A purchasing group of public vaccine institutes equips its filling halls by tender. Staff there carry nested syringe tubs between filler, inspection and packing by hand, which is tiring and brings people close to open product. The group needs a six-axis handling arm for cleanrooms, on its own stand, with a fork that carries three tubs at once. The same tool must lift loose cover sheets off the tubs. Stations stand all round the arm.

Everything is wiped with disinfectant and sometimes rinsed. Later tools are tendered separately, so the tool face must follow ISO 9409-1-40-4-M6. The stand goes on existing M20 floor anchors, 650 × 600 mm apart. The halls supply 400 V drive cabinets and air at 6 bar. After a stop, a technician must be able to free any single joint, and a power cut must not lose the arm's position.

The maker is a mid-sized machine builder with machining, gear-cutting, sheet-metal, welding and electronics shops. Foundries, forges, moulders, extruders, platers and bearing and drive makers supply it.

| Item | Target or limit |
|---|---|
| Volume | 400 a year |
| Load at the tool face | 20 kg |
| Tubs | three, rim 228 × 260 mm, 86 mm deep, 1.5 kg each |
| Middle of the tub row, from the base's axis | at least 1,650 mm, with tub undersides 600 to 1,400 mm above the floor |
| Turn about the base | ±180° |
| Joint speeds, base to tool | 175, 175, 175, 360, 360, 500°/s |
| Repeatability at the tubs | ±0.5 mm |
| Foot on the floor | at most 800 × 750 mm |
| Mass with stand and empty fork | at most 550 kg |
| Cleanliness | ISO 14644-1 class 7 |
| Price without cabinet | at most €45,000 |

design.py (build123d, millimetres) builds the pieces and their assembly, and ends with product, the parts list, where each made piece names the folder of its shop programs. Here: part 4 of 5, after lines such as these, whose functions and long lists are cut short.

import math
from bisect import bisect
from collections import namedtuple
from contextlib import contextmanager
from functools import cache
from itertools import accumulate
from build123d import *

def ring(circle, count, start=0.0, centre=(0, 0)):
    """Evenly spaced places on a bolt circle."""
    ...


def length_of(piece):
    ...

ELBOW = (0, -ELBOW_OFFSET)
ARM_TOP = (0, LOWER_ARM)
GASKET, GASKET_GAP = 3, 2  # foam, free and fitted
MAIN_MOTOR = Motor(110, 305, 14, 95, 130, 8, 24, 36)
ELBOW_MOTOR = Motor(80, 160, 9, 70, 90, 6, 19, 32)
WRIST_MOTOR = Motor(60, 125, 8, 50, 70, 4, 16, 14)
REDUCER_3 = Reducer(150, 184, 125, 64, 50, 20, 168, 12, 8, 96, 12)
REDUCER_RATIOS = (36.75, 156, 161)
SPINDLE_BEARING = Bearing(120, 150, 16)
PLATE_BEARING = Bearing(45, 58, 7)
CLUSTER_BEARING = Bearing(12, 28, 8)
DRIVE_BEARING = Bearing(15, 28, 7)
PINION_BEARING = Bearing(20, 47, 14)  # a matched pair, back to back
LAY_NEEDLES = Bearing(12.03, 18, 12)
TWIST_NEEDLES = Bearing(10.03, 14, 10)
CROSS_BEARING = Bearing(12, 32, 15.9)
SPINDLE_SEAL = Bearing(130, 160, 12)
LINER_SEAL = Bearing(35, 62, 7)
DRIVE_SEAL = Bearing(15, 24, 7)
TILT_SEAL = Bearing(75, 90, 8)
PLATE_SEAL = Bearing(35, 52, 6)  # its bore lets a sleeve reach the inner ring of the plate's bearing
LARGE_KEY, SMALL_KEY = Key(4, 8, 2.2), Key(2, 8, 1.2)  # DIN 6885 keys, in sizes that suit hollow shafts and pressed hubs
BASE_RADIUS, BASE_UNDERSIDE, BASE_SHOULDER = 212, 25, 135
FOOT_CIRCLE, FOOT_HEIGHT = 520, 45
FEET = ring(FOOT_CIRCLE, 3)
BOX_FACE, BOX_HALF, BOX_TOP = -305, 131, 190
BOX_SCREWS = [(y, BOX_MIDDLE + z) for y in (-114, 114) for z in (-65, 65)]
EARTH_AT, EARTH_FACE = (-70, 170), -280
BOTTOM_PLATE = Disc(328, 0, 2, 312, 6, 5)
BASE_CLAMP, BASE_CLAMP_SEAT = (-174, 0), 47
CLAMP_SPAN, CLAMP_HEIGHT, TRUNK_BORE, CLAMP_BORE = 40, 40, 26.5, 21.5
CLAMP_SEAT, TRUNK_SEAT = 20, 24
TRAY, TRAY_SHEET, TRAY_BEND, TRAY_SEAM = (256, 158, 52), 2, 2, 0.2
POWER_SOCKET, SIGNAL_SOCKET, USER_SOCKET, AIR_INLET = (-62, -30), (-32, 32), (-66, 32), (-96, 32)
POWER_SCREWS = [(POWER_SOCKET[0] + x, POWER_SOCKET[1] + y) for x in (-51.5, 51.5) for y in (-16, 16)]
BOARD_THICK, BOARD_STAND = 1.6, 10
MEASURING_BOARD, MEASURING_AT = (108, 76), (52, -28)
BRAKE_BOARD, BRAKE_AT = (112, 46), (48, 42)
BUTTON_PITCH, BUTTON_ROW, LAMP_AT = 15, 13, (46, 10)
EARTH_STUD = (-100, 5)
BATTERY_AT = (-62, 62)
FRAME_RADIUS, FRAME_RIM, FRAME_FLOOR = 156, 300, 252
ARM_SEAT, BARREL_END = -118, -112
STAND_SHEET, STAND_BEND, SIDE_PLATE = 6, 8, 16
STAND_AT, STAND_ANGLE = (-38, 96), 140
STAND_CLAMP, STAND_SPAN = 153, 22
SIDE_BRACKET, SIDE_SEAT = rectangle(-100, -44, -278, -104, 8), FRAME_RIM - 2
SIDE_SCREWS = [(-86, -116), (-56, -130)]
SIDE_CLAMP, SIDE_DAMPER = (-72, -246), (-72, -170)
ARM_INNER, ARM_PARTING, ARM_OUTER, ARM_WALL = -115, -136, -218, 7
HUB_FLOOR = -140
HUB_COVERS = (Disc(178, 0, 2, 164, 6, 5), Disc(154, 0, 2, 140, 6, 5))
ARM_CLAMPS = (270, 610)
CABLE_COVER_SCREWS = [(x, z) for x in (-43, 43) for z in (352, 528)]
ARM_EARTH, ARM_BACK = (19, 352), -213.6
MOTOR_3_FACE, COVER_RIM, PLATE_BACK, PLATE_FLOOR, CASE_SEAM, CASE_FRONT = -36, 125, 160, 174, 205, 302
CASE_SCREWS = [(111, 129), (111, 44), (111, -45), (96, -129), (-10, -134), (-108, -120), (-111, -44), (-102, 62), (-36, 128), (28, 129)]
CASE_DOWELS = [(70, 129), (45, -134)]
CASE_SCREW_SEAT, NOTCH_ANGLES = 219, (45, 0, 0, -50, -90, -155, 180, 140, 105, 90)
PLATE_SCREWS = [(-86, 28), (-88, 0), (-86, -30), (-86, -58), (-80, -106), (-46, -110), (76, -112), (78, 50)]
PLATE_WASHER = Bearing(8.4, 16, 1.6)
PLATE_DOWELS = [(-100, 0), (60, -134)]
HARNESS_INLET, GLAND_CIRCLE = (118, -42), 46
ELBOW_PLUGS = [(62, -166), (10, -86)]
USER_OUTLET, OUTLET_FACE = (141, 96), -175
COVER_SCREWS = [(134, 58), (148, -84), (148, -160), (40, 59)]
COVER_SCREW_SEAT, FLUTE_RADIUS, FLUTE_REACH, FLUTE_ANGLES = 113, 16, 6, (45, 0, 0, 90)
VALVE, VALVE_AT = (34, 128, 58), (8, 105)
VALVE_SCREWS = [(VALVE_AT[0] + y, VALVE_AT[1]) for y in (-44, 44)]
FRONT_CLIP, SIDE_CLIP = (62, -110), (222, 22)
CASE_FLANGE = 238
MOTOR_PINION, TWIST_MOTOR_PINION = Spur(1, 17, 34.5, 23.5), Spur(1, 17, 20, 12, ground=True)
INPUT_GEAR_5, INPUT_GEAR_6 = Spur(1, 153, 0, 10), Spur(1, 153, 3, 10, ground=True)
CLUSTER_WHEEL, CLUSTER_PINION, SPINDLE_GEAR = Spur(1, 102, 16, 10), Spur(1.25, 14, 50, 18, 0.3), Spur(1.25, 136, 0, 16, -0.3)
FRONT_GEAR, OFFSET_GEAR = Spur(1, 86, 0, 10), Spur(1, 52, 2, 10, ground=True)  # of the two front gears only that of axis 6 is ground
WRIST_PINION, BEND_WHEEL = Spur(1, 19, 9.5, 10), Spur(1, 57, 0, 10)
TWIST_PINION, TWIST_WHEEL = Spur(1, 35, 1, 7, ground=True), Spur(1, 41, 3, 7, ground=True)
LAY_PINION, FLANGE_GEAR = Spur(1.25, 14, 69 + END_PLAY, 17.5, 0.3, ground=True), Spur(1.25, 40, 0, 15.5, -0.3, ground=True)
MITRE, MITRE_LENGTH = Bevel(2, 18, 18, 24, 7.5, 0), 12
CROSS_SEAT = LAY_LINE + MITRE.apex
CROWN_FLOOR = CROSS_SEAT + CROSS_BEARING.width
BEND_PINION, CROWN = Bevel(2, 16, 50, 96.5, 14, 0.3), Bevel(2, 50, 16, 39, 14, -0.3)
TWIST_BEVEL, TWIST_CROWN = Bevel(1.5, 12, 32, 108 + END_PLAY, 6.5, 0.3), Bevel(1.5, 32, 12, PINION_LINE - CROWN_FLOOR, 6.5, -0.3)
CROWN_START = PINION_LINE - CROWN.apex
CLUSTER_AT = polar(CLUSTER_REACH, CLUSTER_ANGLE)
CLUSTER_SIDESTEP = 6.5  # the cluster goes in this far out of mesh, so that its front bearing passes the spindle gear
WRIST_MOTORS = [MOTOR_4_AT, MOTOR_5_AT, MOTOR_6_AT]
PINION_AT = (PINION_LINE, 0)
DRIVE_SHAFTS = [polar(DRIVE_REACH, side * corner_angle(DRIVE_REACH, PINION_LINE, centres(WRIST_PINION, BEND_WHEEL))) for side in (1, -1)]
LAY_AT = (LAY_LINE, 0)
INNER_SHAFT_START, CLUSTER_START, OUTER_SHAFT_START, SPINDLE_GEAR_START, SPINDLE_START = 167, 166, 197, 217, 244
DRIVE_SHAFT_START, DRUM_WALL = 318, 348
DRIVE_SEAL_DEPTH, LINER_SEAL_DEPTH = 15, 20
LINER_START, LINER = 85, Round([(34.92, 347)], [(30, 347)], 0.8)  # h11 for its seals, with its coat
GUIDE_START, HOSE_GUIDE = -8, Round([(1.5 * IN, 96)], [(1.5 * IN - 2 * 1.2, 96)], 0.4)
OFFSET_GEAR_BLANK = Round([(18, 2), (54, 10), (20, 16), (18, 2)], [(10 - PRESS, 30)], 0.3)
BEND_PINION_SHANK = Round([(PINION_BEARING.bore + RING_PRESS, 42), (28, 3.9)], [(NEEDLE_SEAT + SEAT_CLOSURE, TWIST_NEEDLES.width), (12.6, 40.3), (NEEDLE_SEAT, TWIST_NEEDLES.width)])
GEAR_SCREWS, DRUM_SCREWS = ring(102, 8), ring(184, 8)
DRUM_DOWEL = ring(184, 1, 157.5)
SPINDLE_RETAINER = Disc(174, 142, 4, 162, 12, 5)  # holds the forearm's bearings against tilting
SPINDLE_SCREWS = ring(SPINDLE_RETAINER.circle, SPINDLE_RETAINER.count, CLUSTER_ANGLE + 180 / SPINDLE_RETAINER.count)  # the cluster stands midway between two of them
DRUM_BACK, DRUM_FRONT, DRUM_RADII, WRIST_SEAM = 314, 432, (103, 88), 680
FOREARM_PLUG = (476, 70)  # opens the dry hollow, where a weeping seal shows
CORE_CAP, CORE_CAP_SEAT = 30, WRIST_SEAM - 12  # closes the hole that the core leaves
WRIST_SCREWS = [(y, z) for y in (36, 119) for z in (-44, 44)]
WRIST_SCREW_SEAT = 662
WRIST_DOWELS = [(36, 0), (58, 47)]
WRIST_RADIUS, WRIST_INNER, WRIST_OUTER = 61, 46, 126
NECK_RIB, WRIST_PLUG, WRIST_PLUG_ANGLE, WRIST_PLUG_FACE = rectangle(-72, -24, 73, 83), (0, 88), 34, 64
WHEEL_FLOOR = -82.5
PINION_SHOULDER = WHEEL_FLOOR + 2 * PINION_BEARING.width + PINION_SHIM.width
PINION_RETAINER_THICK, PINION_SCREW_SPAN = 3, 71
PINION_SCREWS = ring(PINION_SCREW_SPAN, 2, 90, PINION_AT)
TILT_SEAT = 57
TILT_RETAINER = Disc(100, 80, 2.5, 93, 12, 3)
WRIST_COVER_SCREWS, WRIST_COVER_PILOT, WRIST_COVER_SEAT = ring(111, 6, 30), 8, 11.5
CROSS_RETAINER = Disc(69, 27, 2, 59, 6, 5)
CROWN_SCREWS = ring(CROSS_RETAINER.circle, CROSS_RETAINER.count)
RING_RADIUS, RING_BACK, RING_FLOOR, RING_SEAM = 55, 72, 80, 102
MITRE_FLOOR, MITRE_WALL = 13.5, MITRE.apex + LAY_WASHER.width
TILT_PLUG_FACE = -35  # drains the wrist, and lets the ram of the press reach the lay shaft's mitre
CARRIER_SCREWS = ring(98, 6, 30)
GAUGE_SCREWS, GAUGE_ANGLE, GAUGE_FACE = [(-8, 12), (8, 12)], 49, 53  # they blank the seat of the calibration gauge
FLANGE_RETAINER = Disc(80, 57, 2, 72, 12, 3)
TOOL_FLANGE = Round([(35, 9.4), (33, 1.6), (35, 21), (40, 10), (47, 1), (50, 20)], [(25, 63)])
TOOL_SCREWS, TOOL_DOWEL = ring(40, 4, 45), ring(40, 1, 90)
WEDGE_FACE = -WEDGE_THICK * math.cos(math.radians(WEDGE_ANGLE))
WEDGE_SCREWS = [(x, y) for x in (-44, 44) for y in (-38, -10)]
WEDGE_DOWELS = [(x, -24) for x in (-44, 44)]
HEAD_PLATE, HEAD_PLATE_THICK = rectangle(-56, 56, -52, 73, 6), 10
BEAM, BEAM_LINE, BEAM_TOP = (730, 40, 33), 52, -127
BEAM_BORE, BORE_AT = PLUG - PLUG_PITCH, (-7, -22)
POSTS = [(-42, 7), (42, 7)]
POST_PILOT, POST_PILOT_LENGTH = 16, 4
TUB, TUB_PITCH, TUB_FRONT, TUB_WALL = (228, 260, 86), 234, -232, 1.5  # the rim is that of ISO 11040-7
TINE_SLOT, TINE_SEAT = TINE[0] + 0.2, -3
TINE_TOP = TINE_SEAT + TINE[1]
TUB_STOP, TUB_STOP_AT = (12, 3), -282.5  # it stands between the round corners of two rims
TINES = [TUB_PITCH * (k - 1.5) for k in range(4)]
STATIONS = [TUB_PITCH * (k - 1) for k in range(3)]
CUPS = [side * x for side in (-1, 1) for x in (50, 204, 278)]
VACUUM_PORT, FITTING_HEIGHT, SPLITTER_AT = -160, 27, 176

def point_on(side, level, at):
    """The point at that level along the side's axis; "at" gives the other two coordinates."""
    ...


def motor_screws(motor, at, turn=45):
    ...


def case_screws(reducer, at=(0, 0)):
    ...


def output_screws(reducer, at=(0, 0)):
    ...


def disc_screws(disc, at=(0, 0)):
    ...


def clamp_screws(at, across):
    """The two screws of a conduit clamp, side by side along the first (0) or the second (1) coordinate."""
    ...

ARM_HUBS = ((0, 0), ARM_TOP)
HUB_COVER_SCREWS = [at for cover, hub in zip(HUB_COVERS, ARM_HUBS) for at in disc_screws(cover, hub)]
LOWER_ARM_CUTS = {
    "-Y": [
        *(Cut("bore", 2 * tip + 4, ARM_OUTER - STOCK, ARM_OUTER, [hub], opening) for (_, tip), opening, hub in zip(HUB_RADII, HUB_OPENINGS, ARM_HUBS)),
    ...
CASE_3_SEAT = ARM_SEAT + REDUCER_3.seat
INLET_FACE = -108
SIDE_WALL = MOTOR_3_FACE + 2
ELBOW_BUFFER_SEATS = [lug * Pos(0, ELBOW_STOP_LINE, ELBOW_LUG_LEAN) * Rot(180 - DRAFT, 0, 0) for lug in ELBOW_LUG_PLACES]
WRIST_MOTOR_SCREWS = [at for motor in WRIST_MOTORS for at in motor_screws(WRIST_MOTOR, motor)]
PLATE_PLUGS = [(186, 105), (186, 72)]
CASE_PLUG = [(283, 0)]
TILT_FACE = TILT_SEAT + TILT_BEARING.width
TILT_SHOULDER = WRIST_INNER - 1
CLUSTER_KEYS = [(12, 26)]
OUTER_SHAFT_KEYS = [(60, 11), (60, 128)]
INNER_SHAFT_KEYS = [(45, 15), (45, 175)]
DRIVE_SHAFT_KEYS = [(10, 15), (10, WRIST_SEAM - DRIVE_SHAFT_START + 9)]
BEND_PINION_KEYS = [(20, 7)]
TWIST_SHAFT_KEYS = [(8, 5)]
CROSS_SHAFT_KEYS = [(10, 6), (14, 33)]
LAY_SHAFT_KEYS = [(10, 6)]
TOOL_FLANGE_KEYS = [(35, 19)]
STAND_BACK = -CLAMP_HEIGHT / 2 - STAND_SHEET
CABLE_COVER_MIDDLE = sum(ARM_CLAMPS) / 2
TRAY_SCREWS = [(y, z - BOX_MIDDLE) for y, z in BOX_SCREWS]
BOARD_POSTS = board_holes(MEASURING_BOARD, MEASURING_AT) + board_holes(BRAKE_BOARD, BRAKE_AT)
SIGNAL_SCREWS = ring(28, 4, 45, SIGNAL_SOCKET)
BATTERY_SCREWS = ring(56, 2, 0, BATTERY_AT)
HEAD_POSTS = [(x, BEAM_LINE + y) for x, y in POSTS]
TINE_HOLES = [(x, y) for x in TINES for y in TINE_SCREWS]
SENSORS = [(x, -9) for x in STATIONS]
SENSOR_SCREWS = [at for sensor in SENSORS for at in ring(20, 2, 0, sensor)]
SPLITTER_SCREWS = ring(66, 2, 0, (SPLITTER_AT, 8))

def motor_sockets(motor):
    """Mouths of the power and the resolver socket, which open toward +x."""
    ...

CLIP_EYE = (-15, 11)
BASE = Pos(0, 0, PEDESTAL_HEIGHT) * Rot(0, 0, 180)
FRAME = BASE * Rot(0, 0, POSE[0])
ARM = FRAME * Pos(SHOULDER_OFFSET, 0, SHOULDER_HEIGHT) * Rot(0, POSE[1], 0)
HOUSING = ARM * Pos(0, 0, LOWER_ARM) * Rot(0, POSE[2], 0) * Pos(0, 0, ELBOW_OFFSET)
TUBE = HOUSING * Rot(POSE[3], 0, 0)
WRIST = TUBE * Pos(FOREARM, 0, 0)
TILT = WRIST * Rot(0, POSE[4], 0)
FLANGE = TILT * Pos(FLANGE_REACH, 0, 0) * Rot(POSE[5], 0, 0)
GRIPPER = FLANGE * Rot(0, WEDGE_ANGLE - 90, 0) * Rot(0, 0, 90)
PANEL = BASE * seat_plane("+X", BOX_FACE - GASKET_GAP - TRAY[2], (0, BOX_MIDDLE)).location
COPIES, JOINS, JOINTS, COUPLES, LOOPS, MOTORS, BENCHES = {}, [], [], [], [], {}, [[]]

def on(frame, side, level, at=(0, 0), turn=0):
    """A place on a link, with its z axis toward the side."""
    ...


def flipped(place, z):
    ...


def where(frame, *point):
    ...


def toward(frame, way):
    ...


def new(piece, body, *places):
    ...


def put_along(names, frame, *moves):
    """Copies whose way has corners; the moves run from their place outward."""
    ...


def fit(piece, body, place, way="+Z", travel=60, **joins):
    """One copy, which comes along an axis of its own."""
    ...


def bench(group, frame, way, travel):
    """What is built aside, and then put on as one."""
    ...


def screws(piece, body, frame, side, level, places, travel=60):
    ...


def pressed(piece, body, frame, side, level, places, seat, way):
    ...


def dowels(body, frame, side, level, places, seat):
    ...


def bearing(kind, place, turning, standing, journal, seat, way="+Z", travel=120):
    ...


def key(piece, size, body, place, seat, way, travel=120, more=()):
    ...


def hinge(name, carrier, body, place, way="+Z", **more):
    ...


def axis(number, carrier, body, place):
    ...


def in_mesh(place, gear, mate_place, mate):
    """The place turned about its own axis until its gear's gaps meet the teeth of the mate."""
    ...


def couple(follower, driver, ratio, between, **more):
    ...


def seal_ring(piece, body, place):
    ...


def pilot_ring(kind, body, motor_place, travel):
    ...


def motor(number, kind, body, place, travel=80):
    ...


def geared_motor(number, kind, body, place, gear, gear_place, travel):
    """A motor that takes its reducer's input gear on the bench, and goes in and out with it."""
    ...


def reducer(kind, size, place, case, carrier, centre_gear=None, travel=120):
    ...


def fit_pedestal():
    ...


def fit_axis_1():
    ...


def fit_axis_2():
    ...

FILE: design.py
def fit_axis_3():
    place = on(HOUSING, "+Y", ARM_SEAT, ELBOW)
    with bench("arm housing", ARM, "+Y", 120):
        housing = fit("Arm housing", "housing", HOUSING)
        reducer("Elbow reducer", REDUCER_3, place, "housing", ("lower arm", on(ARM, "+Y", ARM_SEAT, ARM_TOP)))
        screws("Cap screw M8x35", "housing", HOUSING, "-Y", CASE_3_SEAT - REDUCER_3.thick, case_screws(REDUCER_3, ELBOW), 100)
        fit("Elbow V-ring", "housing", place, "-Z", press="Elbow reducer case-1")  # stretched on
        fit("Rim gasket", "housing", on(HOUSING, "+X", COVER_RIM - GASKET), "-Z", 260, glue=housing)
        fit("Side gasket", "housing", on(HOUSING, "-Y", SIDE_WALL + GASKET), "-Z", 220, glue=housing)
        dowels("housing", HOUSING, "+X", PLATE_BACK, PLATE_DOWELS, housing)
        gear_plate = fit("Gear plate", "housing", HOUSING, "+X")
        screws("Plate washer", "housing", HOUSING, "+X", PLATE_FLOOR, PLATE_SCREWS)  # hardened, and bedded in flange sealant on both faces
        screws("Cap screw M8x30", "housing", HOUSING, "+X", PLATE_FLOOR + PLATE_WASHER.width, PLATE_SCREWS, 80)
        dowels("housing", HOUSING, "+X", CASE_SEAM, CASE_DOWELS, gear_plate)
        bearing("Plate bearing", on(HOUSING, "+X", INNER_SHAFT_START), "inner shaft", "housing", "Inner shaft-1", gear_plate)
        for piece, at in zip(("Breather", "Oil plug"), PLATE_PLUGS):
            screws(piece, "housing", HOUSING, "+Y", 119, [at])
    screws("Cap screw M10x40", "lower arm", ARM, "-Y", HUB_FLOOR, output_screws(REDUCER_3, ARM_TOP), 140)
    for piece, hub in zip(("Shoulder cover", "Elbow cover"), ARM_HUBS):
        fit(piece, "lower arm", on(ARM, "-Y", ARM_OUTER, hub))  # bedded in flange sealant
    screws("Button screw M5x10", "lower arm", ARM, "-Y", ARM_OUTER - HUB_COVERS[0].thick, HUB_COVER_SCREWS)
    axis(3, "lower arm", "housing", place * Pos(0, 0, 32))
    couple("rotor 3", "axis 3", REDUCER_RATIOS[2], ["Elbow reducer input-1", "Elbow reducer carrier-1"], unit=True)


def fit_elbow_motor():
    motor_place = on(HOUSING, "-Y", MOTOR_3_FACE, ELBOW, 45)
    screws("Oil plug", "housing", HOUSING, "+Y", MOTOR_3_FACE, ELBOW_PLUGS, 220)
    pilot_ring("Elbow motor", "housing", motor_place, 220)
    geared_motor(3, "Elbow motor", "housing", motor_place, "Elbow reducer input", on(HOUSING, "+Y", ARM_SEAT, ELBOW, -45), 260)
    screws("Cap screw M6x18", "housing", HOUSING, "+Y", MOTOR_3_FACE + ELBOW_MOTOR.flange, motor_screws(ELBOW_MOTOR, ELBOW, 0), 220)


# Each train is set in mesh from its axis back to its motor
SPINDLE_GEAR_PLACE = on(TUBE, "+X", SPINDLE_GEAR_START)
CLUSTER_PLACE = in_mesh(on(HOUSING, "+X", CLUSTER_START, CLUSTER_AT), CLUSTER_PINION, SPINDLE_GEAR_PLACE, SPINDLE_GEAR)
CROWN_PLACE = on(TILT, "+Y", CROWN_START)
BEND_PINION_PLACE = in_mesh(on(WRIST, "+X", -BEND_PINION.apex, PINION_AT), BEND_PINION, CROWN_PLACE, CROWN)
FLANGE_PLACE = on(FLANGE, "+X", -length_of(TOOL_FLANGE))
LAY_PLACE = in_mesh(on(TILT, "+X", MITRE.apex - MITRE_LENGTH, LAY_AT), LAY_PINION, FLANGE_PLACE, FLANGE_GEAR)
LAY_MITRE_PLACE = flipped(LAY_PLACE, MITRE_LENGTH)
CROSS_MITRE_PLACE = in_mesh(on(TILT, "-Y", CROSS_SEAT), MITRE, LAY_MITRE_PLACE, MITRE)
CROSS_PLACE = flipped(CROSS_MITRE_PLACE, MITRE_LENGTH)
TWIST_PLACE = in_mesh(on(WRIST, "+X", -TWIST_BEVEL.apex, PINION_AT), TWIST_BEVEL, CROSS_PLACE, TWIST_CROWN)
DRIVE_PLACES = [in_mesh(on(TUBE, "+X", DRIVE_SHAFT_START, at), *mesh) for at, mesh in zip(DRIVE_SHAFTS, ((WRIST_PINION, BEND_PINION_PLACE, BEND_WHEEL), (TWIST_PINION, TWIST_PLACE, TWIST_WHEEL)))]
OUTER_PLACE, INNER_PLACE = (in_mesh(on(TUBE, "+X", start), FRONT_GEAR, mate, OFFSET_GEAR) for start, mate in zip((OUTER_SHAFT_START, INNER_SHAFT_START), DRIVE_PLACES))


def fit_tube_unit():
    with bench("tube unit", HOUSING, "+X", 120):  # a mandrel in its bore draws the inner shaft into the plate's bearing, against a sleeve on the inner ring
        forearm = fit("Forearm", "forearm", TUBE)
        fit("Forearm end cap", "forearm", on(TUBE, "-X", CORE_CAP_SEAT + 7, PINION_AT), "-Z", press=forearm)
        fit("Liner seal", "forearm", on(TUBE, "+X", DRUM_WALL + LINER_SEAL_DEPTH - LINER_SEAL.width), "-Z", 120, press=forearm)
        wall, seam, behind = DRUM_WALL - DRIVE_SHAFT_START, WRIST_SEAM - DRIVE_SHAFT_START, DRIVE_SEAL_DEPTH - DRIVE_SEAL.width
        for number, (body, pinion, place) in enumerate(zip(("bend drive", "twist drive"), ("Wrist pinion", "Twist pinion"), DRIVE_PLACES), 1):
            for seat in (place * Pos(0, 0, wall + behind), flipped(place, seam - behind)):
                fit("Drive seal", "forearm", seat, "-Z", 120, press=forearm)
            bearing("Drive bearing", place * Pos(0, 0, wall), body, "forearm", f"Drive shaft-{number}", forearm, "-Z")
            with bench(body, place, "+Z", 420):
                drive_shaft = fit("Drive shaft", body, place)
                bearing("Drive bearing", place * Pos(0, 0, seam - DRIVE_BEARING.width), body, "forearm", drive_shaft, forearm)
                key("Small key", SMALL_KEY, body, place, DRIVE_SHAFT_KEYS[1], "+Z")
                fit(pinion, body, place * Pos(0, 0, seam), press=drive_shaft)
            key("Small key", SMALL_KEY, body, place, DRIVE_SHAFT_KEYS[0], "-Z")
            hinge(body, "forearm", body, place * Pos(0, 0, 34))
        fit("Offset gear", "twist drive", flipped(DRIVE_PLACES[1], length_of(OFFSET_GEAR_BLANK)), press="Drive shaft-2")  # up to the shoulder, while the shaft stands on its free tip
        with bench("inner shaft", TUBE, "-X", 120):  # the drum is warmed to 80 C, so that the bearing's outer ring slides into its seat
            inner = fit("Inner shaft", "inner shaft", INNER_PLACE)
            fit("Liner bush", "inner shaft", INNER_PLACE, "-Z", press=inner)
            key("Large key", LARGE_KEY, "inner shaft", INNER_PLACE, INNER_SHAFT_KEYS[1], "+Z")
            fit("Twist front gear", "inner shaft", INNER_PLACE * Pos(0, 0, 169), press=inner)
            bearing("Inner shaft bearing", on(TUBE, "+X", DRUM_WALL), "inner shaft", "forearm", inner, forearm)  # pressed on by its inner ring, while the shaft stands on its rear end
        fit("Offset gear", "bend drive", DRIVE_PLACES[0], "-Z", 220, press="Drive shaft-1")
        dowels("forearm", TUBE, "-X", DRUM_BACK, DRUM_DOWEL, forearm)
        with bench("spindle", TUBE, "-X", 220):
            spindle = fit("Spindle", "forearm", on(TUBE, "+X", SPINDLE_START))
            bearing("Outer shaft bearing", OUTER_PLACE * Pos(0, 0, 101), "outer shaft", "forearm", "Outer shaft-1", spindle, "-Z")
            outer = fit("Outer shaft", "outer shaft", OUTER_PLACE, "-Z", 120)
            bearing("Outer shaft bearing", OUTER_PLACE * Pos(0, 0, 50), "outer shaft", "forearm", outer, spindle, "-Z")
            key("Large key", LARGE_KEY, "outer shaft", OUTER_PLACE, OUTER_SHAFT_KEYS[1], "+Z")
            fit("Bend front gear", "outer shaft", OUTER_PLACE * Pos(0, 0, 123), press=outer)
        screws("Cap screw M6x16", "forearm", TUBE, "-X", SPINDLE_START + 66.5, DRUM_SCREWS, 180)
        with bench("gear housing", HOUSING, "-X", 180):
            case = fit("Gear housing", "housing", HOUSING)
            fit("Spindle seal", "housing", on(HOUSING, "+X", CASE_FRONT - SPINDLE_SEAL.width), press=case)
            for row in (1, 0):
                bearing("Spindle bearing", on(HOUSING, "+X", SPINDLE_START + row * SPINDLE_BEARING.width), "forearm", "housing", spindle, case, "-Z")
            fit("Spindle retainer", "housing", on(HOUSING, "+X", SPINDLE_START - SPINDLE_RETAINER.thick), "-Z")
            screws("Cap screw M5x16", "housing", HOUSING, "-X", SPINDLE_START - SPINDLE_RETAINER.thick, SPINDLE_SCREWS)
        fit("Spindle gear", "forearm", SPINDLE_GEAR_PLACE, "-Z", 120)
        screws("Cap screw M6x30", "forearm", TUBE, "-X", SPINDLE_GEAR_START + 7, GEAR_SCREWS, 120)
        key("Large key", LARGE_KEY, "outer shaft", OUTER_PLACE, OUTER_SHAFT_KEYS[0], "-Z")
        fit("Bend input gear", "bend input", OUTER_PLACE * Pos(0, 0, 6), "-Z", 120)
        BENCHES[-1].append({"put": new("Large circlip", "outer shaft", OUTER_PLACE * Pos(0, 0, 3.9)), "in_place": "opened"})
        with bench("cluster", HOUSING, "-X", 120):  # pressed together where its shaft is backed; the outer rings slide into their seats, which are warmed to 80 C
            cluster = fit("Cluster shaft", "cluster", CLUSTER_PLACE)
            key("Large key", LARGE_KEY, "cluster", CLUSTER_PLACE, CLUSTER_KEYS[0], "-Z")
            fit("Cluster wheel", "cluster", CLUSTER_PLACE * Pos(0, 0, CLUSTER_BEARING.width), "-Z", press=cluster)
            for level, seat, way in ((CLUSTER_START, "Gear plate-1", "-Z"), (SPINDLE_START, case, "+Z")):
                bearing("Cluster bearing", on(HOUSING, "+X", level, CLUSTER_AT), "cluster", "housing", cluster, seat, way)
        put_along(BENCHES[-1].pop()["put"], HOUSING, (-CLUSTER_BEARING.width - 1.5, 0, 0), Vector(0, *CLUSTER_AT).normalized() * CLUSTER_SIDESTEP, (-120, 0, 0))
        key("Large key", LARGE_KEY, "inner shaft", INNER_PLACE, INNER_SHAFT_KEYS[0], "-Z")
        fit("Twist input gear", "twist input", INNER_PLACE * Pos(0, 0, PLATE_BEARING.width), "-Z")
    for at in CASE_SCREWS:
        put_along(new("Cap screw M8x30", "housing", on(HOUSING, "+X", CASE_SCREW_SEAT, at)), HOUSING, (60, 0, 0), (0, at[0] / 3, at[1] / 3))
    fit("Plate seal", "housing", on(HOUSING, "-X", PLATE_BACK + PLATE_SEAL.width), travel=300, press="Gear plate-1")
    screws("Oil plug", "housing", HOUSING, "+Y", 113, CASE_PLUG)
    screws("Oil plug", "forearm", TUBE, "+Z", 54, [FOREARM_PLUG])
    mates = ((CLUSTER_PLACE, CLUSTER_WHEEL, "cluster", "Cluster wheel-1"), (OUTER_PLACE, INPUT_GEAR_5, "bend input", "Bend input gear-1"), (INNER_PLACE, INPUT_GEAR_6, "twist input", "Twist input gear-1"))
    for number, at, turn, (mate_place, mate, driver, mate_name) in zip((4, 5, 6), WRIST_MOTORS, (90, -90, 180), mates):
        place = on(HOUSING, "+X", PLATE_BACK, at, turn)
        pilot_ring("Wrist motor", "housing", place, 60)
        with bench(f"motor {number}", HOUSING, "-X", 60):  # the pinion is chilled and shrunk into the motor's hollow shaft, not pressed
            spinning = motor(number, "Wrist motor", "housing", place)
            pinion = fit("Twist motor pinion" if number == 6 else "Motor pinion", f"rotor {number}", in_mesh(place * Pos(0, 0, WRIST_MOTOR.nose - 18), MOTOR_PINION, mate_place, mate), press=spinning)
        if number == 5:  # its pinion passes beside the teeth of the gear behind
            put_along(BENCHES[-1].pop()["put"], HOUSING, (-3, 0, 0), (0, 2.4, 0), (-240, 0, 0))
        screws("Cap screw M4x16", "housing", HOUSING, "-X", PLATE_BACK - WRIST_MOTOR.flange, motor_screws(WRIST_MOTOR, at), 260)
        couple(f"rotor {number}", driver, -mate.teeth / MOTOR_PINION.teeth, [pinion, mate_name])
    axis(4, "housing", "forearm", on(HOUSING, "+X", SPINDLE_START + SPINDLE_BEARING.width))
    hinge("cluster", "housing", "cluster", CLUSTER_PLACE * Pos(0, 0, 4))
    couple("cluster", "axis 4", -SPINDLE_GEAR.teeth / CLUSTER_PINION.teeth, [cluster, "Spindle gear-1"])
    # The input gears turn in the housing and are keyed to shafts that turn with the forearm: axis 4 adds to axes 5 and 6
    for shaft_body, gear_body, driver, place, seat, between in (
        ("outer shaft", "bend input", "bend drive", OUTER_PLACE, OUTER_SHAFT_KEYS[0], ["Bend front gear-1", "Offset gear-2"]),
        ("inner shaft", "twist input", "twist drive", INNER_PLACE, INNER_SHAFT_KEYS[0], ["Twist front gear-1", "Offset gear-1"]),
    ):
        hinge(shaft_body, "forearm", shaft_body, place * Pos(0, 0, 106))
        keyed(gear_body, "housing", shaft_body, place, seat)
        couple(shaft_body, driver, -OFFSET_GEAR.teeth / FRONT_GEAR.teeth, between)


def keyed(gear_body, carrier, shaft_body, place, seat):
    diameter, z = seat
    hinge(gear_body, carrier, gear_body, place * Pos(0, 0, z))
    LOOPS.append({"between": [gear_body, shaft_body], "at": where(place, diameter / 2, 0, z), "axis": toward(place, "+Z")})


def fit_tilt_unit():
    tilt = fit("Tilt housing", "tilt", TILT)
    fit("Wear sleeve", "tilt", on(TILT, "+Y", TILT_SHOULDER), glue=tilt)  # retaining compound, which also shuts the way for oil under it
    fit("Rear seal", "tilt", on(TILT, "-X", RING_FLOOR), "-Z", press=tilt)
    fit("Needle bearing", "tilt", on(TILT, "+X", MITRE_WALL + 0.5, LAY_AT), travel=90, press=tilt)
    fit("Lay needle bearing", "tilt", on(TILT, "+X", RING_FLOOR - LAY_NEEDLES.width, LAY_AT), press=tilt)
    fit("Lay thrust washer", "tilt", on(TILT, "+X", RING_FLOOR, LAY_AT))
    lay = fit("Lay shaft", "lay shaft", LAY_PLACE, travel=120)
    put_along(new("Lay thrust washer", "tilt", on(TILT, "+X", MITRE.apex, LAY_AT)), TILT, (-15, 0, 0), (0, 80, 0))
    key("Small key", SMALL_KEY, "lay shaft", LAY_PLACE, LAY_SHAFT_KEYS[0], "-Z", 14, [toward(LAY_PLACE.inverse() * TILT, (0, 80, 0))])
    JOINS.append([put_along(new("Mitre gear", "lay shaft", LAY_MITRE_PLACE), TILT, (-15, 0, 0), (0, 80, 0)), lay, "press"])  # the shaft stands on its pinion
    screws("Oil plug", "tilt", TILT, "-X", TILT_PLUG_FACE, [LAY_AT])
    with bench("flange", TILT, "+X", 80):
        carrier = fit("Flange carrier", "tilt", on(TILT, "+X", RING_SEAM - 3))
        fit("Flange seal", "tilt", on(TILT, "+X", RING_SEAM + 19), press=carrier)
        bearing("Flange bearing", on(TILT, "+X", RING_SEAM + 2), "flange", "tilt", "Tool flange-1", carrier, "-Z")
        fit("Flange retainer", "tilt", on(TILT, "+X", RING_SEAM), "-Z")
        screws("Button screw M3x8", "tilt", TILT, "-X", RING_SEAM, disc_screws(FLANGE_RETAINER))
        flange = fit("Tool flange", "flange", FLANGE_PLACE, travel=80)
        key("Large key", LARGE_KEY, "flange", FLANGE_PLACE, TOOL_FLANGE_KEYS[0], "-Z")
        fit("Flange gear", "flange", FLANGE_PLACE * Pos(0, 0, 11), "-Z", press=flange)
        BENCHES[-1].append({"put": new("Small circlip", "flange", FLANGE_PLACE * Pos(0, 0, 9.5)), "in_place": "opened"})
    screws("Cap screw M4x25", "tilt", TILT, "+X", RING_SEAM + 18, CARRIER_SCREWS)
    screws("Button screw M5x10", "tilt", on(TILT, "+X", RING_SEAM - 3, turn=GAUGE_ANGLE), "+X", GAUGE_FACE, GAUGE_SCREWS)
    axis(6, "tilt", "flange", on(TILT, "+X", RING_SEAM + 7))
    hinge("lay shaft", "tilt", "lay shaft", on(TILT, "+X", RING_FLOOR - 2, LAY_AT))
    couple("lay shaft", "axis 6", -FLANGE_GEAR.teeth / LAY_PINION.teeth, [lay, "Flange gear-1"])

def fit_wrist():
    dowels("forearm", TUBE, "+X", WRIST_SEAM, WRIST_DOWELS, "Forearm-1")
    with bench("wrist", TUBE, "+X", 80):
        wrist = fit("Wrist housing", "forearm", WRIST)
        fit("Tilt seal", "forearm", on(WRIST, "-Y", WRIST_INNER + TILT_SEAL.width), press=wrist)
        for number, (body, at) in enumerate(zip(("bend drive", "twist drive"), DRIVE_SHAFTS), 1):
            bearing("Tip bearing", on(WRIST, "+X", WHEEL_FLOOR, at), body, "forearm", f"Drive shaft-{number}", wrist, "-Z")
        bearing("Tilt bearing", on(WRIST, "+Y", TILT_SEAT), "tilt", "forearm", "Tilt housing-1", wrist)
        fit("Tilt retainer", "forearm", on(WRIST, "+Y", TILT_FACE), travel=120)
        screws("Button screw M3x8", "forearm", WRIST, "+Y", TILT_FACE + TILT_RETAINER.thick, disc_screws(TILT_RETAINER), 120)
        with bench("tilt unit", WRIST, "-Y", 80):
            fit_tilt_unit()
        # Both gear sets are pressed together on the bench, where each shaft is backed, and go in whole
        with bench("crown gear", WRIST, "+Y", 120):
            crown = fit("Crown gear", "tilt", CROWN_PLACE)
            bearing("Cross bearing", on(TILT, "+Y", CROSS_SEAT), "cross shaft", "tilt", "Cross shaft-1", crown)
            cross = fit("Cross shaft", "cross shaft", CROSS_PLACE, travel=80)
            key("Small key", SMALL_KEY, "cross shaft", CROSS_PLACE, CROSS_SHAFT_KEYS[0], "-Z")
            mitre = fit("Mitre gear", "cross shaft", CROSS_MITRE_PLACE, press=cross)
            key("Small key", SMALL_KEY, "cross shaft", CROSS_PLACE, CROSS_SHAFT_KEYS[1], "+Z")
            fit("Cross retainer", "tilt", on(TILT, "+Y", CROWN_FLOOR, turn=30))
            twist_crown = fit("Twist crown", "twist crown", CROSS_PLACE * Pos(0, 0, MITRE_LENGTH + CROSS_BEARING.width))
        screws("Cap screw M5x20", "tilt", TILT, "+Y", CROWN_FLOOR + CROSS_RETAINER.thick, CROWN_SCREWS, 120)
        fit("Pinion shim", "forearm", on(WRIST, "-X", PINION_SHOULDER, PINION_AT), travel=80)
        with bench("pinions", WRIST, "-X", 140):
            pinion, nose = fit("Bend pinion", "bend pinion", BEND_PINION_PLACE), sum(length for _, length in BEND_PINION_SHANK.inner)
            for row in (1, 0):
                bearing("Pinion bearing", on(WRIST, "+X", WHEEL_FLOOR + row * PINION_BEARING.width, PINION_AT), "bend pinion", "forearm", pinion, wrist, "-Z")
            fit("Pinion retainer", "forearm", on(WRIST, "-X", WHEEL_FLOOR, PINION_AT))
            key("Small key", SMALL_KEY, "bend pinion", BEND_PINION_PLACE, BEND_PINION_KEYS[0], "-Z")
            fit("Bend wheel", "bend pinion", BEND_PINION_PLACE, "-Z", press=pinion)
            for z, way in ((0, "-Z"), (nose - TWIST_NEEDLES.width, "+Z")):
                fit("Twist needle bearing", "bend pinion", BEND_PINION_PLACE * Pos(0, 0, z), way, press=pinion)
            fit("Twist thrust washer", "bend pinion", BEND_PINION_PLACE * Pos(0, 0, nose))
            twist = fit("Twist shaft", "twist shaft", TWIST_PLACE, travel=100)
            fit("Twist thrust washer", "bend pinion", flipped(BEND_PINION_PLACE, 0))
            key("Small key", SMALL_KEY, "twist shaft", TWIST_PLACE, TWIST_SHAFT_KEYS[0], "-Z")
            fit("Twist wheel", "twist shaft", TWIST_PLACE, "-Z", press=twist)
        screws("Cap screw M5x12", "forearm", WRIST, "-X", WHEEL_FLOOR - PINION_RETAINER_THICK, PINION_SCREWS)
        with bench("wrist cover", WRIST, "+Y", 60):
            cover_place = on(WRIST, "+Y", WRIST_OUTER - WRIST_COVER_PILOT)
            fit("Wrist cover", "forearm", cover_place)
            seal_ring("Cover O-ring", "forearm", cover_place * Pos(0, 0, 3.85))
        screws("Button screw M4x10", "forearm", cover_place, "+Z", WRIST_COVER_SEAT, WRIST_COVER_SCREWS)
        screws("Oil plug", "forearm", WRIST * Rot(0, WRIST_PLUG_ANGLE, 0), "+Z", WRIST_PLUG_FACE, [WRIST_PLUG])
    for y, z in WRIST_SCREWS:
        put_along(new("Cap screw M8x30", "forearm", on(TUBE, "-X", WRIST_SCREW_SEAT, (y, z))), TUBE, (-31, 0, 0), (0, 0, 2 * z))
    axis(5, "forearm", "tilt", on(WRIST, "+Y", TILT_SEAT + 4))
    hinge("bend pinion", "forearm", "bend pinion", BEND_PINION_PLACE * Pos(0, 0, 29))
    hinge("twist shaft", "forearm", "twist shaft", TWIST_PLACE * Pos(0, 0, 66))
    hinge("cross shaft", "tilt", "cross shaft", CROSS_PLACE * Pos(0, 0, 20))
    keyed("twist crown", "forearm", "cross shaft", CROSS_PLACE, CROSS_SHAFT_KEYS[1])  # axis 5 adds to axis 6 here
    couple("bend pinion", "axis 5", -CROWN.teeth / BEND_PINION.teeth, [pinion, crown])
    couple("bend drive", "bend pinion", -BEND_WHEEL.teeth / WRIST_PINION.teeth, ["Wrist pinion-1", "Bend wheel-1"])
    couple("cross shaft", "lay shaft", -1, [mitre, "Mitre gear-1"])
    couple("twist shaft", "twist crown", -TWIST_CROWN.teeth / TWIST_BEVEL.teeth, [twist, twist_crown])
    couple("twist drive", "twist shaft", -TWIST_WHEEL.teeth / TWIST_PINION.teeth, ["Twist pinion-1", "Twist wheel-1"])


STAND_PLACE = on(FRAME, "+Z", FRAME_FLOOR, STAND_AT, STAND_ANGLE)
BASE_CLAMP_PLACE = on(BASE, "+Z", BASE_CLAMP_SEAT, BASE_CLAMP)
TRUNK_CLAMP_PLACE = on(STAND_PLACE, "+Y", STAND_BACK + STAND_SHEET, (0, STAND_CLAMP))
CLAMPS = [("frame", on(FRAME, "-Z", SIDE_SEAT, SIDE_CLAMP)), *(("lower arm", on(ARM, "-Y", ARM_OUTER, (0, z), 90)) for z in ARM_CLAMPS)]
CLIPS = [on(HOUSING, "+X", CASE_FLANGE - 1, FRONT_CLIP), on(HOUSING, "-Y", -120, SIDE_CLIP)]
VALVE_PLACE = on(HOUSING, "-X", PLATE_BACK, VALVE_AT)
BEAM_PLACE = GRIPPER * Pos(0, BEAM_LINE, BEAM_TOP)


def fit_clamp(body, place, piece="Harness clamp", seat=CLAMP_SEAT):
    fit(piece, body, place, travel=20)
    screws("Cap screw M6x30", body, place, "+Z", seat, clamp_screws((0, 0), 1), 32)


def fit_dressing():
    put_along(new("Base clamp", "base", BASE_CLAMP_PLACE), BASE, (100, 0, 0), (0, 0, -120))
    screws("Cap screw M6x30", "base", BASE, "-Z", BASE_UNDERSIDE + 3, clamp_screws(BASE_CLAMP, 1))
    screws("Earth screw", "base", BASE, "-X", EARTH_FACE - 1, [EARTH_AT])
    screws("Earth screw", "lower arm", ARM, "-Y", ARM_OUTER - 1, [ARM_EARTH])
    fit("Side bracket", "frame", on(FRAME, "+Z", SIDE_SEAT))
    screws("Cap screw M6x25", "frame", FRAME, "+Z", SIDE_SEAT + SIDE_PLATE, SIDE_SCREWS)
    screws("Shoulder damper", "frame", FRAME, "+Z", SIDE_SEAT + SIDE_PLATE, [SIDE_DAMPER])
    for seat in ELBOW_BUFFER_SEATS:
        put_along(new("Shoulder damper", "housing", HOUSING * seat), HOUSING * seat, (0, 0, 12), (0, 120, 0))
    fit("Harness gland", "housing", on(HOUSING, "-Y", INLET_FACE, HARNESS_INLET))
    screws("Button screw M4x10", "housing", HOUSING, "-Y", INLET_FACE - 4, ring(GLAND_CIRCLE, 2, 90, HARNESS_INLET))
    fit("Grommet", "housing", on(HOUSING, "-Z", OUTLET_FACE, USER_OUTLET), press="Arm housing-1")
    fit("Vacuum unit", "housing", VALVE_PLACE)
    screws("Cap screw M4x25", "housing", HOUSING, "-X", PLATE_BACK - 17, VALVE_SCREWS)
    for clamp in CLAMPS:
        fit_clamp(*clamp)
    for place in CLIPS:
        fit("Hose clip", "housing", place)
        screws("Cap screw M5x12", "housing", place, "+Z", 6, [(0, 0)])
    fit("Cable cover", "lower arm", ARM * Pos(0, ARM_OUTER, CABLE_COVER_MIDDLE) * Rot(0, 0, 180), "+Y")
    screws("Button screw M5x10", "lower arm", ARM, "-Y", ARM_OUTER - TRAY_SHEET, CABLE_COVER_SCREWS)
    fit("Hose liner", "forearm", on(TUBE, "+X", LINER_START), "-Z", 520, glue="Forearm-1")  # retaining compound; it is the inner wall of the gear case's oil bath
    with bench("rear cover", HOUSING, "-X", 250):
        cover = fit("Rear cover", "housing", HOUSING)
        fit("Hose guide", "housing", on(HOUSING, "+X", GUIDE_START), "-Z", 160, glue=cover)  # epoxy; its end runs round the liner without touching it
    put_along(BENCHES[-1].pop()["put"], HOUSING, (-4, 0, 0), (-86, 0, -15), (-160, 0, 0))
    screws("Cap screw M5x20", "housing", HOUSING, "-X", COVER_SCREW_SEAT, COVER_SCREWS, 220)
    screws("Spacer stud", "base", BASE, "-X", BOX_FACE, BOX_SCREWS)
    fit("Box gasket", "base", PANEL * Pos(0, 0, TRAY[2]), "-Z", 80)
    with bench("connection box", PANEL, "-Z", 80):
        box = fit("Connection box", "base", PANEL)
        for piece, level, places, way in (("Standoff", 0, BOARD_POSTS, "-Z"), ("Earth stud", 0, [EARTH_STUD], "-Z"), ("Clinch nut M4", TRAY_SHEET, POWER_SCREWS, "+Z"), ("Clinch nut M3", TRAY_SHEET, SIGNAL_SCREWS, "+Z")):
            pressed(piece, "base", PANEL, "+Z", level, places, box, way)
        screws("Earth nut", "base", PANEL, "+Z", TRAY_SHEET + 1, [EARTH_STUD])
        fit("Button membrane", "base", on(PANEL, "-Z", 0, (BRAKE_AT[0], BRAKE_AT[1] + BUTTON_ROW)), glue=box)  # silicone adhesive
        for piece, at in (("Measuring board", MEASURING_AT), ("Brake board", BRAKE_AT)):
            fit(piece, "base", on(PANEL, "+Z", BOARD_STAND, at))
        screws("Button screw M3x8", "base", PANEL, "+Z", BOARD_STAND + BOARD_THICK, BOARD_POSTS)
        fit("Battery", "base", on(PANEL, "+Z", TRAY_SHEET, BATTERY_AT))
        screws("Button screw M3x8", "base", PANEL, "-Z", 0, BATTERY_SCREWS)
        fit("Power socket", "base", on(PANEL, "+Z", 0, POWER_SOCKET), "-Z")
        screws("Button screw M4x8", "base", PANEL, "-Z", -4, POWER_SCREWS)
        fit("Signal socket", "base", on(PANEL, "+Z", 0, SIGNAL_SOCKET), "-Z")
        screws("Button screw M3x8", "base", PANEL, "-Z", -3, SIGNAL_SCREWS)
        fit("User socket", "base", on(PANEL, "-Z", 0, USER_SOCKET))
        fit("Air union", "base", on(PANEL, "-Z", 0, AIR_INLET))
        screws("Panel nut", "base", PANEL, "+Z", TRAY_SHEET, [USER_SOCKET, AIR_INLET])
    screws("Cap screw M6x12", "base", PANEL, "-Z", 0, TRAY_SCREWS)
    fit("Bottom plate", "base", on(BASE, "-Z", BASE_UNDERSIDE + 3))
    screws("Button screw M5x10", "base", BASE, "-Z", BASE_UNDERSIDE + 3 - BOTTOM_PLATE.thick, disc_screws(BOTTOM_PLATE))


def fit_gripper():
    dowels("flange", FLANGE, "+X", 0, TOOL_DOWEL, "Tool flange-1")
    with bench("wedge", FLANGE, "+X", 60):
        wedge = fit("Wedge", "flange", FLANGE)
        fit("Grommet", "flange", on(FLANGE, "-X", 0), press=wedge)
        dowels("flange", GRIPPER, "-Z", WEDGE_FACE, WEDGE_DOWELS, wedge)
    screws("Cap screw M6x16", "flange", FLANGE, "+X", 6, TOOL_SCREWS)
    with bench("fork", GRIPPER, "-Z", 80):
        fit("Beam", "flange", BEAM_PLACE)
        for side, end in (("+X", BEAM[0] / 2), ("-X", -BEAM[0] / 2)):
            screws("Beam plug", "flange", BEAM_PLACE, side, end, [BORE_AT])
        screws("Suction cup", "flange", BEAM_PLACE, "-Z", -BEAM[2], [(x, BORE_AT[0]) for x in CUPS])
        screws("Elbow fitting", "flange", BEAM_PLACE, "+Z", 0, [(VACUUM_PORT, BORE_AT[0])])
        screws("Tine", "flange", BEAM_PLACE, "+Z", TINE_SEAT, [(x, 0) for x in TINES])
        screws("Cap screw M6x25", "flange", BEAM_PLACE, "+Z", TINE_TOP, TINE_HOLES)
        for piece, level in (("Tub stop", TINE_TOP), ("Button screw M5x10", TINE_TOP + TUB_STOP[1])):
            screws(piece, "flange", BEAM_PLACE, "+Z", level, [(x, TUB_STOP_AT) for x in TINES])
        screws("Tub sensor", "flange", BEAM_PLACE, "+Z", 0, SENSORS)
        screws("Splitter", "flange", BEAM_PLACE, "+Z", 0, [(SPLITTER_AT, 8)])
        screws("Cap screw M4x16", "flange", BEAM_PLACE, "+Z", 8, SENSOR_SCREWS + SPLITTER_SCREWS)
        screws("Post", "flange", BEAM_PLACE, "+Z", -POST_PILOT_LENGTH, POSTS)
        screws("Cap screw M8x45", "flange", BEAM_PLACE, "-Z", -BEAM[2], POSTS)
        fit("Head plate", "flange", on(GRIPPER, "+Z", WEDGE_FACE - HEAD_PLATE_THICK))
        screws("Cap screw M8x30", "flange", GRIPPER, "+Z", WEDGE_FACE, HEAD_POSTS)
    screws("Cap screw M6x20", "flange", GRIPPER, "-Z", WEDGE_FACE - HEAD_PLATE_THICK, WEDGE_SCREWS)
    for k, x in enumerate(STATIONS, 1):
        tub = put_along(new("Tub", "flange", GRIPPER * Pos(x, TUB_FRONT + TUB[1] / 2, BEAM_TOP + TINE_TOP)), GRIPPER, (0, 0, 8), (0, -320, 0))
        JOINS.extend([tub, f"Tine-{tine}", "rests"] for tine in (k, k + 1))


def fit_all():
    fit_pedestal()
    with bench("arm", BASE, "+Z", 60):
        fit_axis_1()
        fit_axis_2()
        fit_axis_3()
        fit_tube_unit()
        fit_elbow_motor()
        fit_wrist()
        fit_dressing()
    screws("Foot washer", "base", BASE, "+Z", FOOT_HEIGHT, FEET, 90)
    for at in FEET:
        put_along(new("Foot bolt", "base", on(BASE, "+Z", FOOT_HEIGHT + 3, at)), BASE, (0, 0, 85), (at[0] / 2, at[1] / 2, 0))
    fit_gripper()


def placed(piece, shape):
    return [copy.place * shape for copy in COPIES.values() if copy.piece == piece]


# ================================================================ Wiring
# The controller stands in a cabinet of its own, with the fuses of all rails; its stop buttons cut the drives' supply and the RELEASE rail, so that the brakes close.
# 400 V, six three-phase inverters, power socket: motors 1 and 2 (8 A, 20 A peak, 2.5 mm2), 3 (2.5 A, 7 A peak, 0.75 mm2), 4 to 6 (1.1 A, 3.3 A peak, 0.5 mm2).
# RELEASE, 24 V 3 A behind two contactors in series, power socket: through a diode each to the six brakes (0.6, 0.4 and 0.3 A), whose other leads lie on the earthed 0 V.
# 24 V 3 A, live after a stop as well, power socket: the brake board's buttons, each of which opens its own brake.
# 24 V 0.2 A and RS-485, signal socket: measuring board, which excites and reads the six resolvers; on its 3.6 V battery it goes on counting their turns. The screens are earthed at both ends.
# 24 V 0.5 A and IO-Link, user socket: valve of the vacuum unit, and through its hub the three tub sensors. Air at 6 bar, union: its ejector.
# A half turn of axis 1 twists the arm's harness in the base by 324 degrees a metre: its hose, cables and flex wires are bought for 360.
MOTOR_WIRES = (("2.5", 8, 0.6), ("2.5", 8, 0.6), ("0.75", 2.5, 0.4), ("0.5", 1.1, 0.3), ("0.5", 1.1, 0.3), ("0.5", 1.1, 0.3))  # mm2, motor and brake amps
RESOLVER_CORES = (("EXC_P", "red"), ("EXC_N", "black"), ("SIN{}_P", "yellow"), ("SIN{}_N", "green"), ("COS{}_P", "blue"), ("COS{}_N", "white"), ("GND", "screen"))
HOSE, RESOLVER_CABLE, USER_CABLE = 8, 4.4, 6


def end(copy, by, frame, point, out, row=None, **more):
    return {"on": copy, "by": by, "at": where(frame, *point), "out": toward(frame, out)} | ({"row": toward(frame, row)} if row else {}) | more


def hold(copy, frame, point, along):
    return ({"by": copy} if copy else {}) | {"at": where(frame, *point), "along": toward(frame, along)}


def tie(copy, point, along):
    return {"tie": copy} | hold(None, BEAM_PLACE, point, along)


def led(frame, *points):
    return [where(frame, *point) for point in points]


def run(*via, **more):
    return {"via": list(via)} | more


def arm_harness():
    eye = (0, 0, CLAMP_HEIGHT / 2)
    contacts = {str(k + 1): (8 * (k // 4 - 3.5), 7 * (k % 4 - 1.5)) for k in range(29)} | {"PE1": (-37, 0), "PE2": (37, 0)}  # the earth contacts of the frame make first and break last
    ends = {
        "power": end("Power socket-1", "lead", PANEL, (*POWER_SOCKET, 12), "+Z", pins={pin: where(PANEL, POWER_SOCKET[0] + x, POWER_SOCKET[1] + y, 12) for pin, (x, y) in contacts.items()}),
        "earth splice": {"by": "splice"} | hold(None, PANEL, (-20, 5, 60), "+Z") | {"out": toward(PANEL, "+Z")},
        "arm earth": end("Earth screw-2", "ring M5", ARM, point_on("-Y", ARM_OUTER, ARM_EARTH), "-Z", "-Y"),
        "signal": end("Signal socket-1", "solder", PANEL, (*SIGNAL_SOCKET, 10), "+Z", "+X", pitch=3),
        "user": end("User socket-1", "lead", PANEL, (*USER_SOCKET, 12), "+Z"),
        "air": end("Air union-1", "fitting", PANEL, (*AIR_INLET, 18), "+Z"),
        "earth": end("Earth screw-1", "ring M5", BASE, (EARTH_FACE, *EARTH_AT), "+Y", "-X"),
        "panel earth": end("Earth stud-1", "ring M4", PANEL, (*EARTH_STUD, TRAY_SHEET), "+X", "+Z"),
        "battery": end("Battery-1", "lead", PANEL, (BATTERY_AT[0] + 22, BATTERY_AT[1], TRAY_SHEET + 18), "+Z", "+Y"),
        "brake supply": {"board": "Brake board-1", "ref": "J1"},
        "brakes": {"board": "Brake board-1", "ref": "J2"},
        "link": {"board": "Measuring board-1", "ref": "J7"},
        "backup": {"board": "Measuring board-1", "ref": "J8"},
        "valve": end("Vacuum unit-1", "M8 4", VALVE_PLACE, (-VALVE[1] / 2, -9, 17), "-X", fitted_in_place=True),
        "ejector": end("Vacuum unit-1", "fitting", VALVE_PLACE, (-VALVE[1] / 2, 9, 17), "-X"),
    }
    wires = [
        ["+24V", "power.29", "brake supply.3", "AWG20 600 V red", 2.5],
        ["GND", "power.25", "brake supply.2", "AWG20 600 V blue", 2.5],
        ["RELEASE", "power.28", "brake supply.1", "AWG20 600 V violet", 2.5],
        ["PE", "power.PE1", "earth.1", "2.5 mm2 green-yellow"],
        ["PE", "power.PE2", "earth splice.1", "2.5 mm2 green-yellow"],
        ["PE", "earth splice.1", "panel earth.1", "2.5 mm2 green-yellow"],
        ["PE", "earth splice.1", "arm earth.1", "1.5 mm2 flex 600 V green-yellow"],
    ]
    cables = [
        {"kind": "4x0.25 robot cable for torsion of 360 deg/m", "d": USER_CABLE, "from": "user", "to": "valve", "cores": [[net, str(pin), str(pin), colour, 0.5] for pin, (net, colour) in enumerate((("L+", "brown"), ("DI", "white"), ("L-", "blue"), ("C/Q", "black")), 1)]},
        {"kind": "blue PU hose 8x6 for torsion of 360 deg/m", "d": HOSE, "from": "air", "to": "ejector"},
    ]
    for n, (size, amps, brake_amps) in enumerate(MOTOR_WIRES, 1):
        case, _, place = MOTORS[n]
        sockets = motor_sockets((MAIN_MOTOR, MAIN_MOTOR, ELBOW_MOTOR, WRIST_MOTOR, WRIST_MOTOR, WRIST_MOTOR)[n - 1])
        for name, plug, mouth in zip((f"motor {n}", f"resolver {n}"), ("M17 7", "M12 8") if n < 3 else ("Mini-Fit 2x3", "Micro-Fit 2x4"), sockets):
            ends[name] = end(case, plug, place, mouth, "+X", "+Y", keyed="by the length of its branch and a numbered sleeve", fitted_in_place=True)
        ends[f"input {n}"] = {"board": "Measuring board-1", "ref": f"J{n}", "keyed": "numbered sleeve"}
        for pin, (net, colour) in enumerate(((f"U{n}", "brown"), (f"V{n}", "black"), (f"W{n}", "grey"), ("PE", "green-yellow")), 1):
            wires.append([net, f"power.{3 * n - 3 + pin}" if pin < 4 else "earth splice.1", f"motor {n}.{pin}", f"{size} mm2 flex 600 V {colour}", amps * (pin < 4)])
        wires += [[f"BRAKE{n}", f"brakes.{n + 6}", f"motor {n}.5", "AWG22 flex 600 V red", brake_amps], ["GND", f"brakes.{n}", f"motor {n}.6", "AWG22 flex 600 V white", brake_amps]]
        cores = [[net.format(n), str(pin), str(pin), colour, 0.03] for pin, (net, colour) in enumerate(RESOLVER_CORES, 1)]
        cables.append({"kind": "6x0.14 twisted-pair screened robot cable for torsion of 360 deg/m", "d": RESOLVER_CABLE, "from": f"input {n}", "to": f"resolver {n}", "cores": cores})
    link, backup = ({name: ends.pop(name) for name in pair} for pair in (("signal", "link"), ("battery", "backup")))
    holds = {
        "box": hold(None, PANEL, (0, -38, 140), "+Z"),
        "base": hold("Base clamp-1", BASE_CLAMP_PLACE, eye, "+X"),
        "stand": hold("Trunk clamp-1", TRUNK_CLAMP_PLACE, eye, "+X"),
        **{name: hold(f"Harness clamp-{k}", place, eye, "+X") for k, (name, (_, place)) in enumerate(zip(("side", "arm low", "arm high"), CLAMPS), 1)},
        "conduit start": hold(None, TRUNK_CLAMP_PLACE, (24, 0, eye[2]), "+X"),
        "conduit end": hold(None, CLAMPS[0][1], (-24, 0, eye[2]), "+X"),
        "gland": hold("Harness gland-1", HOUSING, point_on("-Y", INLET_FACE - 4, HARNESS_INLET), "+Y"),
        "wrist": hold(None, HOUSING, (82, -4, -40), (-0.8, 0.6, 0)),
        "elbow": hold(None, HOUSING, (108, -5, -142), "+Y"),
        "grommet": hold("Grommet-1", HOUSING, (*USER_OUTLET, OUTLET_FACE), "-Z"),
        **{name: hold(f"Hose clip-{k}", place, (0, *CLIP_EYE), "+X") for k, (name, place) in enumerate(zip(("front clip", "side clip"), CLIPS), 1)},
    }
    in_box = {"power": 150, "user": 175, "air": 185, "brake supply": 140, "brakes": 145, "earth": 150, "panel earth": 185, "earth splice": 100} | {f"input {n}": length for n, length in enumerate((130, 130, 135, 145, 155, 165), 1)}
    runs = [
        *(run(name, length, "box") for name, length in in_box.items()),
        run("box", 46, "base"),
        run("base", 555, *led(BASE, (-85, 0, 62), (-12, 0, 115), (0, 0, 190)), *led(FRAME, (0, 0, 276), (20, 32, 355)), "stand", cover="sleeve"),
        run("stand", 445, *led(FRAME, (-130, 150, 430), (-260, 110, 500), (-275, 40, 527)), "resolver 1"),
        run("stand", 480, *led(FRAME, (-130, 150, 425), (-270, 100, 485), (-290, 10, 522)), "motor 1", cover="sleeve"),
        run("stand", 280, *led(FRAME, (-75, 170, 412), (-35, 255, 425)), "motor 2", cover="sleeve"),
        run("stand", 290, *led(FRAME, (-72, 170, 425), (-25, 255, 458)), "resolver 2"),
        run("stand", 24, "conduit start", cover="sleeve"),
        run("conduit start", 770, *led(FRAME, (-140, 160, 385), (-250, 110, 345), (-310, 0, 295), (-285, -145, 272), (-195, -232, 275)), "conduit end", cover="conduit 25"),
        run("conduit end", 24, "side", 635, *led(FRAME, (60, -255, 335), (170, -258, 425)), "arm low", cover="sleeve"),
        run("arm low", 82, "arm earth"),
        run("arm low", 340, "arm high", 570, *led(ARM, (-5, -248, 760), (10, -272, 910)), *led(HOUSING, (100, -220, -50)), "gland", cover="sleeve"),
        run("gland", 125, "wrist"),
        run("wrist", 85, "motor 4"),
        run("wrist", 90, "resolver 4"),
        *(run("wrist", length, *led(HOUSING, (36, 22, -35), (22, 55, -30)), name) for name, length in (("motor 5", 135), ("resolver 5", 160))),
        *(run("wrist", 100, *led(HOUSING, (38, 22, -48)), name) for name in ("motor 6", "resolver 6")),
        run("gland", 175, *led(HOUSING, (120, -62, -70), (120, -50, -120)), "elbow"),
        *(run("elbow", 175, *led(HOUSING, (96, 55, -120), (78, 98, -96)), name) for name in ("motor 3", "resolver 3")),
        run("elbow", 200, *led(HOUSING, (98, 35, -125), (106, 70, -100), (134, 94, -122)), "grommet"),
        run("grommet", 220, *led(HOUSING, (176, 100, -220), (224, 104, -184), (244, 96, -138)), "front clip", 360, *led(HOUSING, (252, -60, -128), (266, -125, -60), (280, -132, 0)), "side clip"),
        run("side clip", 175, *led(HOUSING, (160, -140, 55), (144, -126, 102)), "valve"),
        run("side clip", 175, *led(HOUSING, (160, -122, 55)), "ejector"),
    ]
    return [
        {"name": "Arm", "after": "Hose clip-2", "ends": ends, "holds": holds, "runs": runs, "wires": wires, "cables": cables},
        {
            "name": "Link",
            "after": "Signal socket-1",
            "ends": link,
            "runs": [run("signal", 75, "link", cover="twisted")],
            "wires": [[net, f"signal.{pin}", f"link.{pin}", f"AWG24 {colour}", 0.2] for pin, (net, colour) in enumerate((("+24V", "red"), ("GND", "blue"), ("LINK_A", "white"), ("LINK_B", "green")), 1)],
        },
        {"name": "Battery lead", "after": "Signal socket-1", "ends": backup, "runs": [run("battery", 105, "backup")], "wires": [["BATTERY", "battery.1", "backup.1", "AWG26 red", 0.01], ["GND", "battery.2", "backup.2", "AWG26 black", 0.01]]},
    ]


def tool_harnesses():
    """The vacuum hose and the sensor cable run through the hollow forearm and the hollow flange to the fork."""
    sensor_cores = (("L+", "brown"), ("TUB1", "white"), ("L-", "blue"), ("TUB2", "black"), ("TUB3", "grey"))
    dress = {
        "name": "Tool",
        "ends": {
            "hub": end("Vacuum unit-1", "M8 5", VALVE_PLACE, (22, 7, VALVE[0]), "+Z"),
            "vacuum": end("Vacuum unit-1", "fitting", VALVE_PLACE, (33, 7, VALVE[0]), "+Z"),
            "splitter": end("Splitter-1", "M8 5", BEAM_PLACE, (SPLITTER_AT - 21, 8, 18), "+Z", fitted_in_place=True),
            "cups": end("Elbow fitting-1", "fitting", BEAM_PLACE, (VACUUM_PORT + 22, BORE_AT[0], FITTING_HEIGHT), "+X"),
        },
        "holds": {
            "pair": hold(None, HOUSING, (44, 31, 98), "-X"),
            "turn": {"tie": "Hose guide-1"} | hold(None, HOUSING, (0, 17, 19), "+X"),
            "wedge": hold("Grommet-2", FLANGE, (1, 0, 0), "+X"),
            "post": tie("Post-1", (POSTS[0][0], -9.7, 55), "-Z"),
            "beam": tie("Beam-1", (82, -12, 3.2), "+X"),
        },
        "runs": [
            run("hub", 52, "pair"),
            run("vacuum", 83, "pair"),
            run("pair", 215, *led(HOUSING, (-12, 30, 112), (-58, 26, 85), (-52, 20, 36)), "turn"),
            # While this dress is fitted the controller keeps the sum of axes 4 and 6 within 350 degrees either way, 250 a metre
            run("turn", 1400, *led(HOUSING, (40, 12, 52), (30, 6, 100), (-15, 4, 114), (-62, 2, 80), (-54, 0, 16), (0, 0, 0), (220, 0, 0), (430, 0, 0)), *led(TUBE, (600, -32, -10), (760, -14, -10)), *led(TILT, (70, 0, 0)), "wedge"),
            run("wedge", 195, *led(BEAM_PLACE, (12, -62, 52), (46, -24, 10)), "beam", 165, *led(BEAM_PLACE, (104, -8, 34), (128, 2, 80)), "splitter"),
            run("wedge", 171, *led(GRIPPER, (-4, -10, -66)), "post", cover="blue sleeve"),  # against the head plate's edges
            run("post", 118, "cups"),
        ],
        "cables": [
            {"kind": "5x0.25 torsion robot cable", "d": USER_CABLE, "from": "hub", "to": "splitter", "cores": [[net, str(pin), str(pin), colour, 0.1] for pin, (net, colour) in enumerate(sensor_cores, 1)]},
            {"kind": "blue PU hose 8x6", "d": HOSE, "from": "vacuum", "to": "cups"},
        ],
    }
    ways = (  # free length to each tie, and the last length with its way up to the splitter
        ({-178: 75, -25: 155, 95: 122}, 145, [(136, 26, 14), (150, 20, 66)]),
        ({70: 86}, 183, [(124, 30, 2), (152, 30, 26), (166, 20, 68)]),
        ({300: 81}, 174, [(236, 24, 30)]),
    )
    leads = [
        {
            "name": f"Sensor lead {k + 1}",
            "ends": {"sensor": end(f"Tub sensor-{k + 1}", "lead", BEAM_PLACE, (x, y + 10, 7), "+Y"), "port": end("Splitter-1", "M8 3", BEAM_PLACE, (SPLITTER_AT - 7 + 14 * k, 8, 18), "+Z", keyed="by its length")},
            "holds": {f"tie {at}": tie("Beam-1", (at, BEAM[1] / 2 + 1.6, -6 - 4 * (k == 0)), "+X") for at in ties},
            "runs": [run("sensor", *(entry for at, length in ties.items() for entry in (length, f"tie {at}")), last, *led(BEAM_PLACE, *rise), "port")],
            "cables": [{"kind": "3x0.14 sensor cable", "d": 3, "from": "sensor", "to": "port", "amps": 0.03}],
        }
        for k, ((x, y), (ties, last, rise)) in enumerate(zip(SENSORS, ways))
    ]
    return [dress, *leads]


# ================================================================ Product
WHITE = "#ecece8 paint"
IRON, CAST_ALUMINIUM, ALUMINIUM, STAINLESS = "ductile iron", "aluminium A356", "aluminium 6061-T6", "stainless steel 304"
GEAR_STEEL, SHAFT_STEEL, MILD_STEEL, SHEET_STEEL = "case-hardening steel 16MnCr5", "alloy steel 42CrMo4", "mild steel S235", "steel DC01"
GROUND_BAR, EXTRUSION, FOAM, FILM, RUBBER, LAMINATE = "hardened shaft steel", "aluminium 6063-T6", "foam", "silicone", "rubber EPDM", "FR4"  # the foam is closed-cell EPDM
MAIN_MOTOR_NAME = "AC servo motor 400 V 2.5 kW, 12 N m at 2000 rpm, 4800 rpm at most, with 24 V holding brake and resolver"
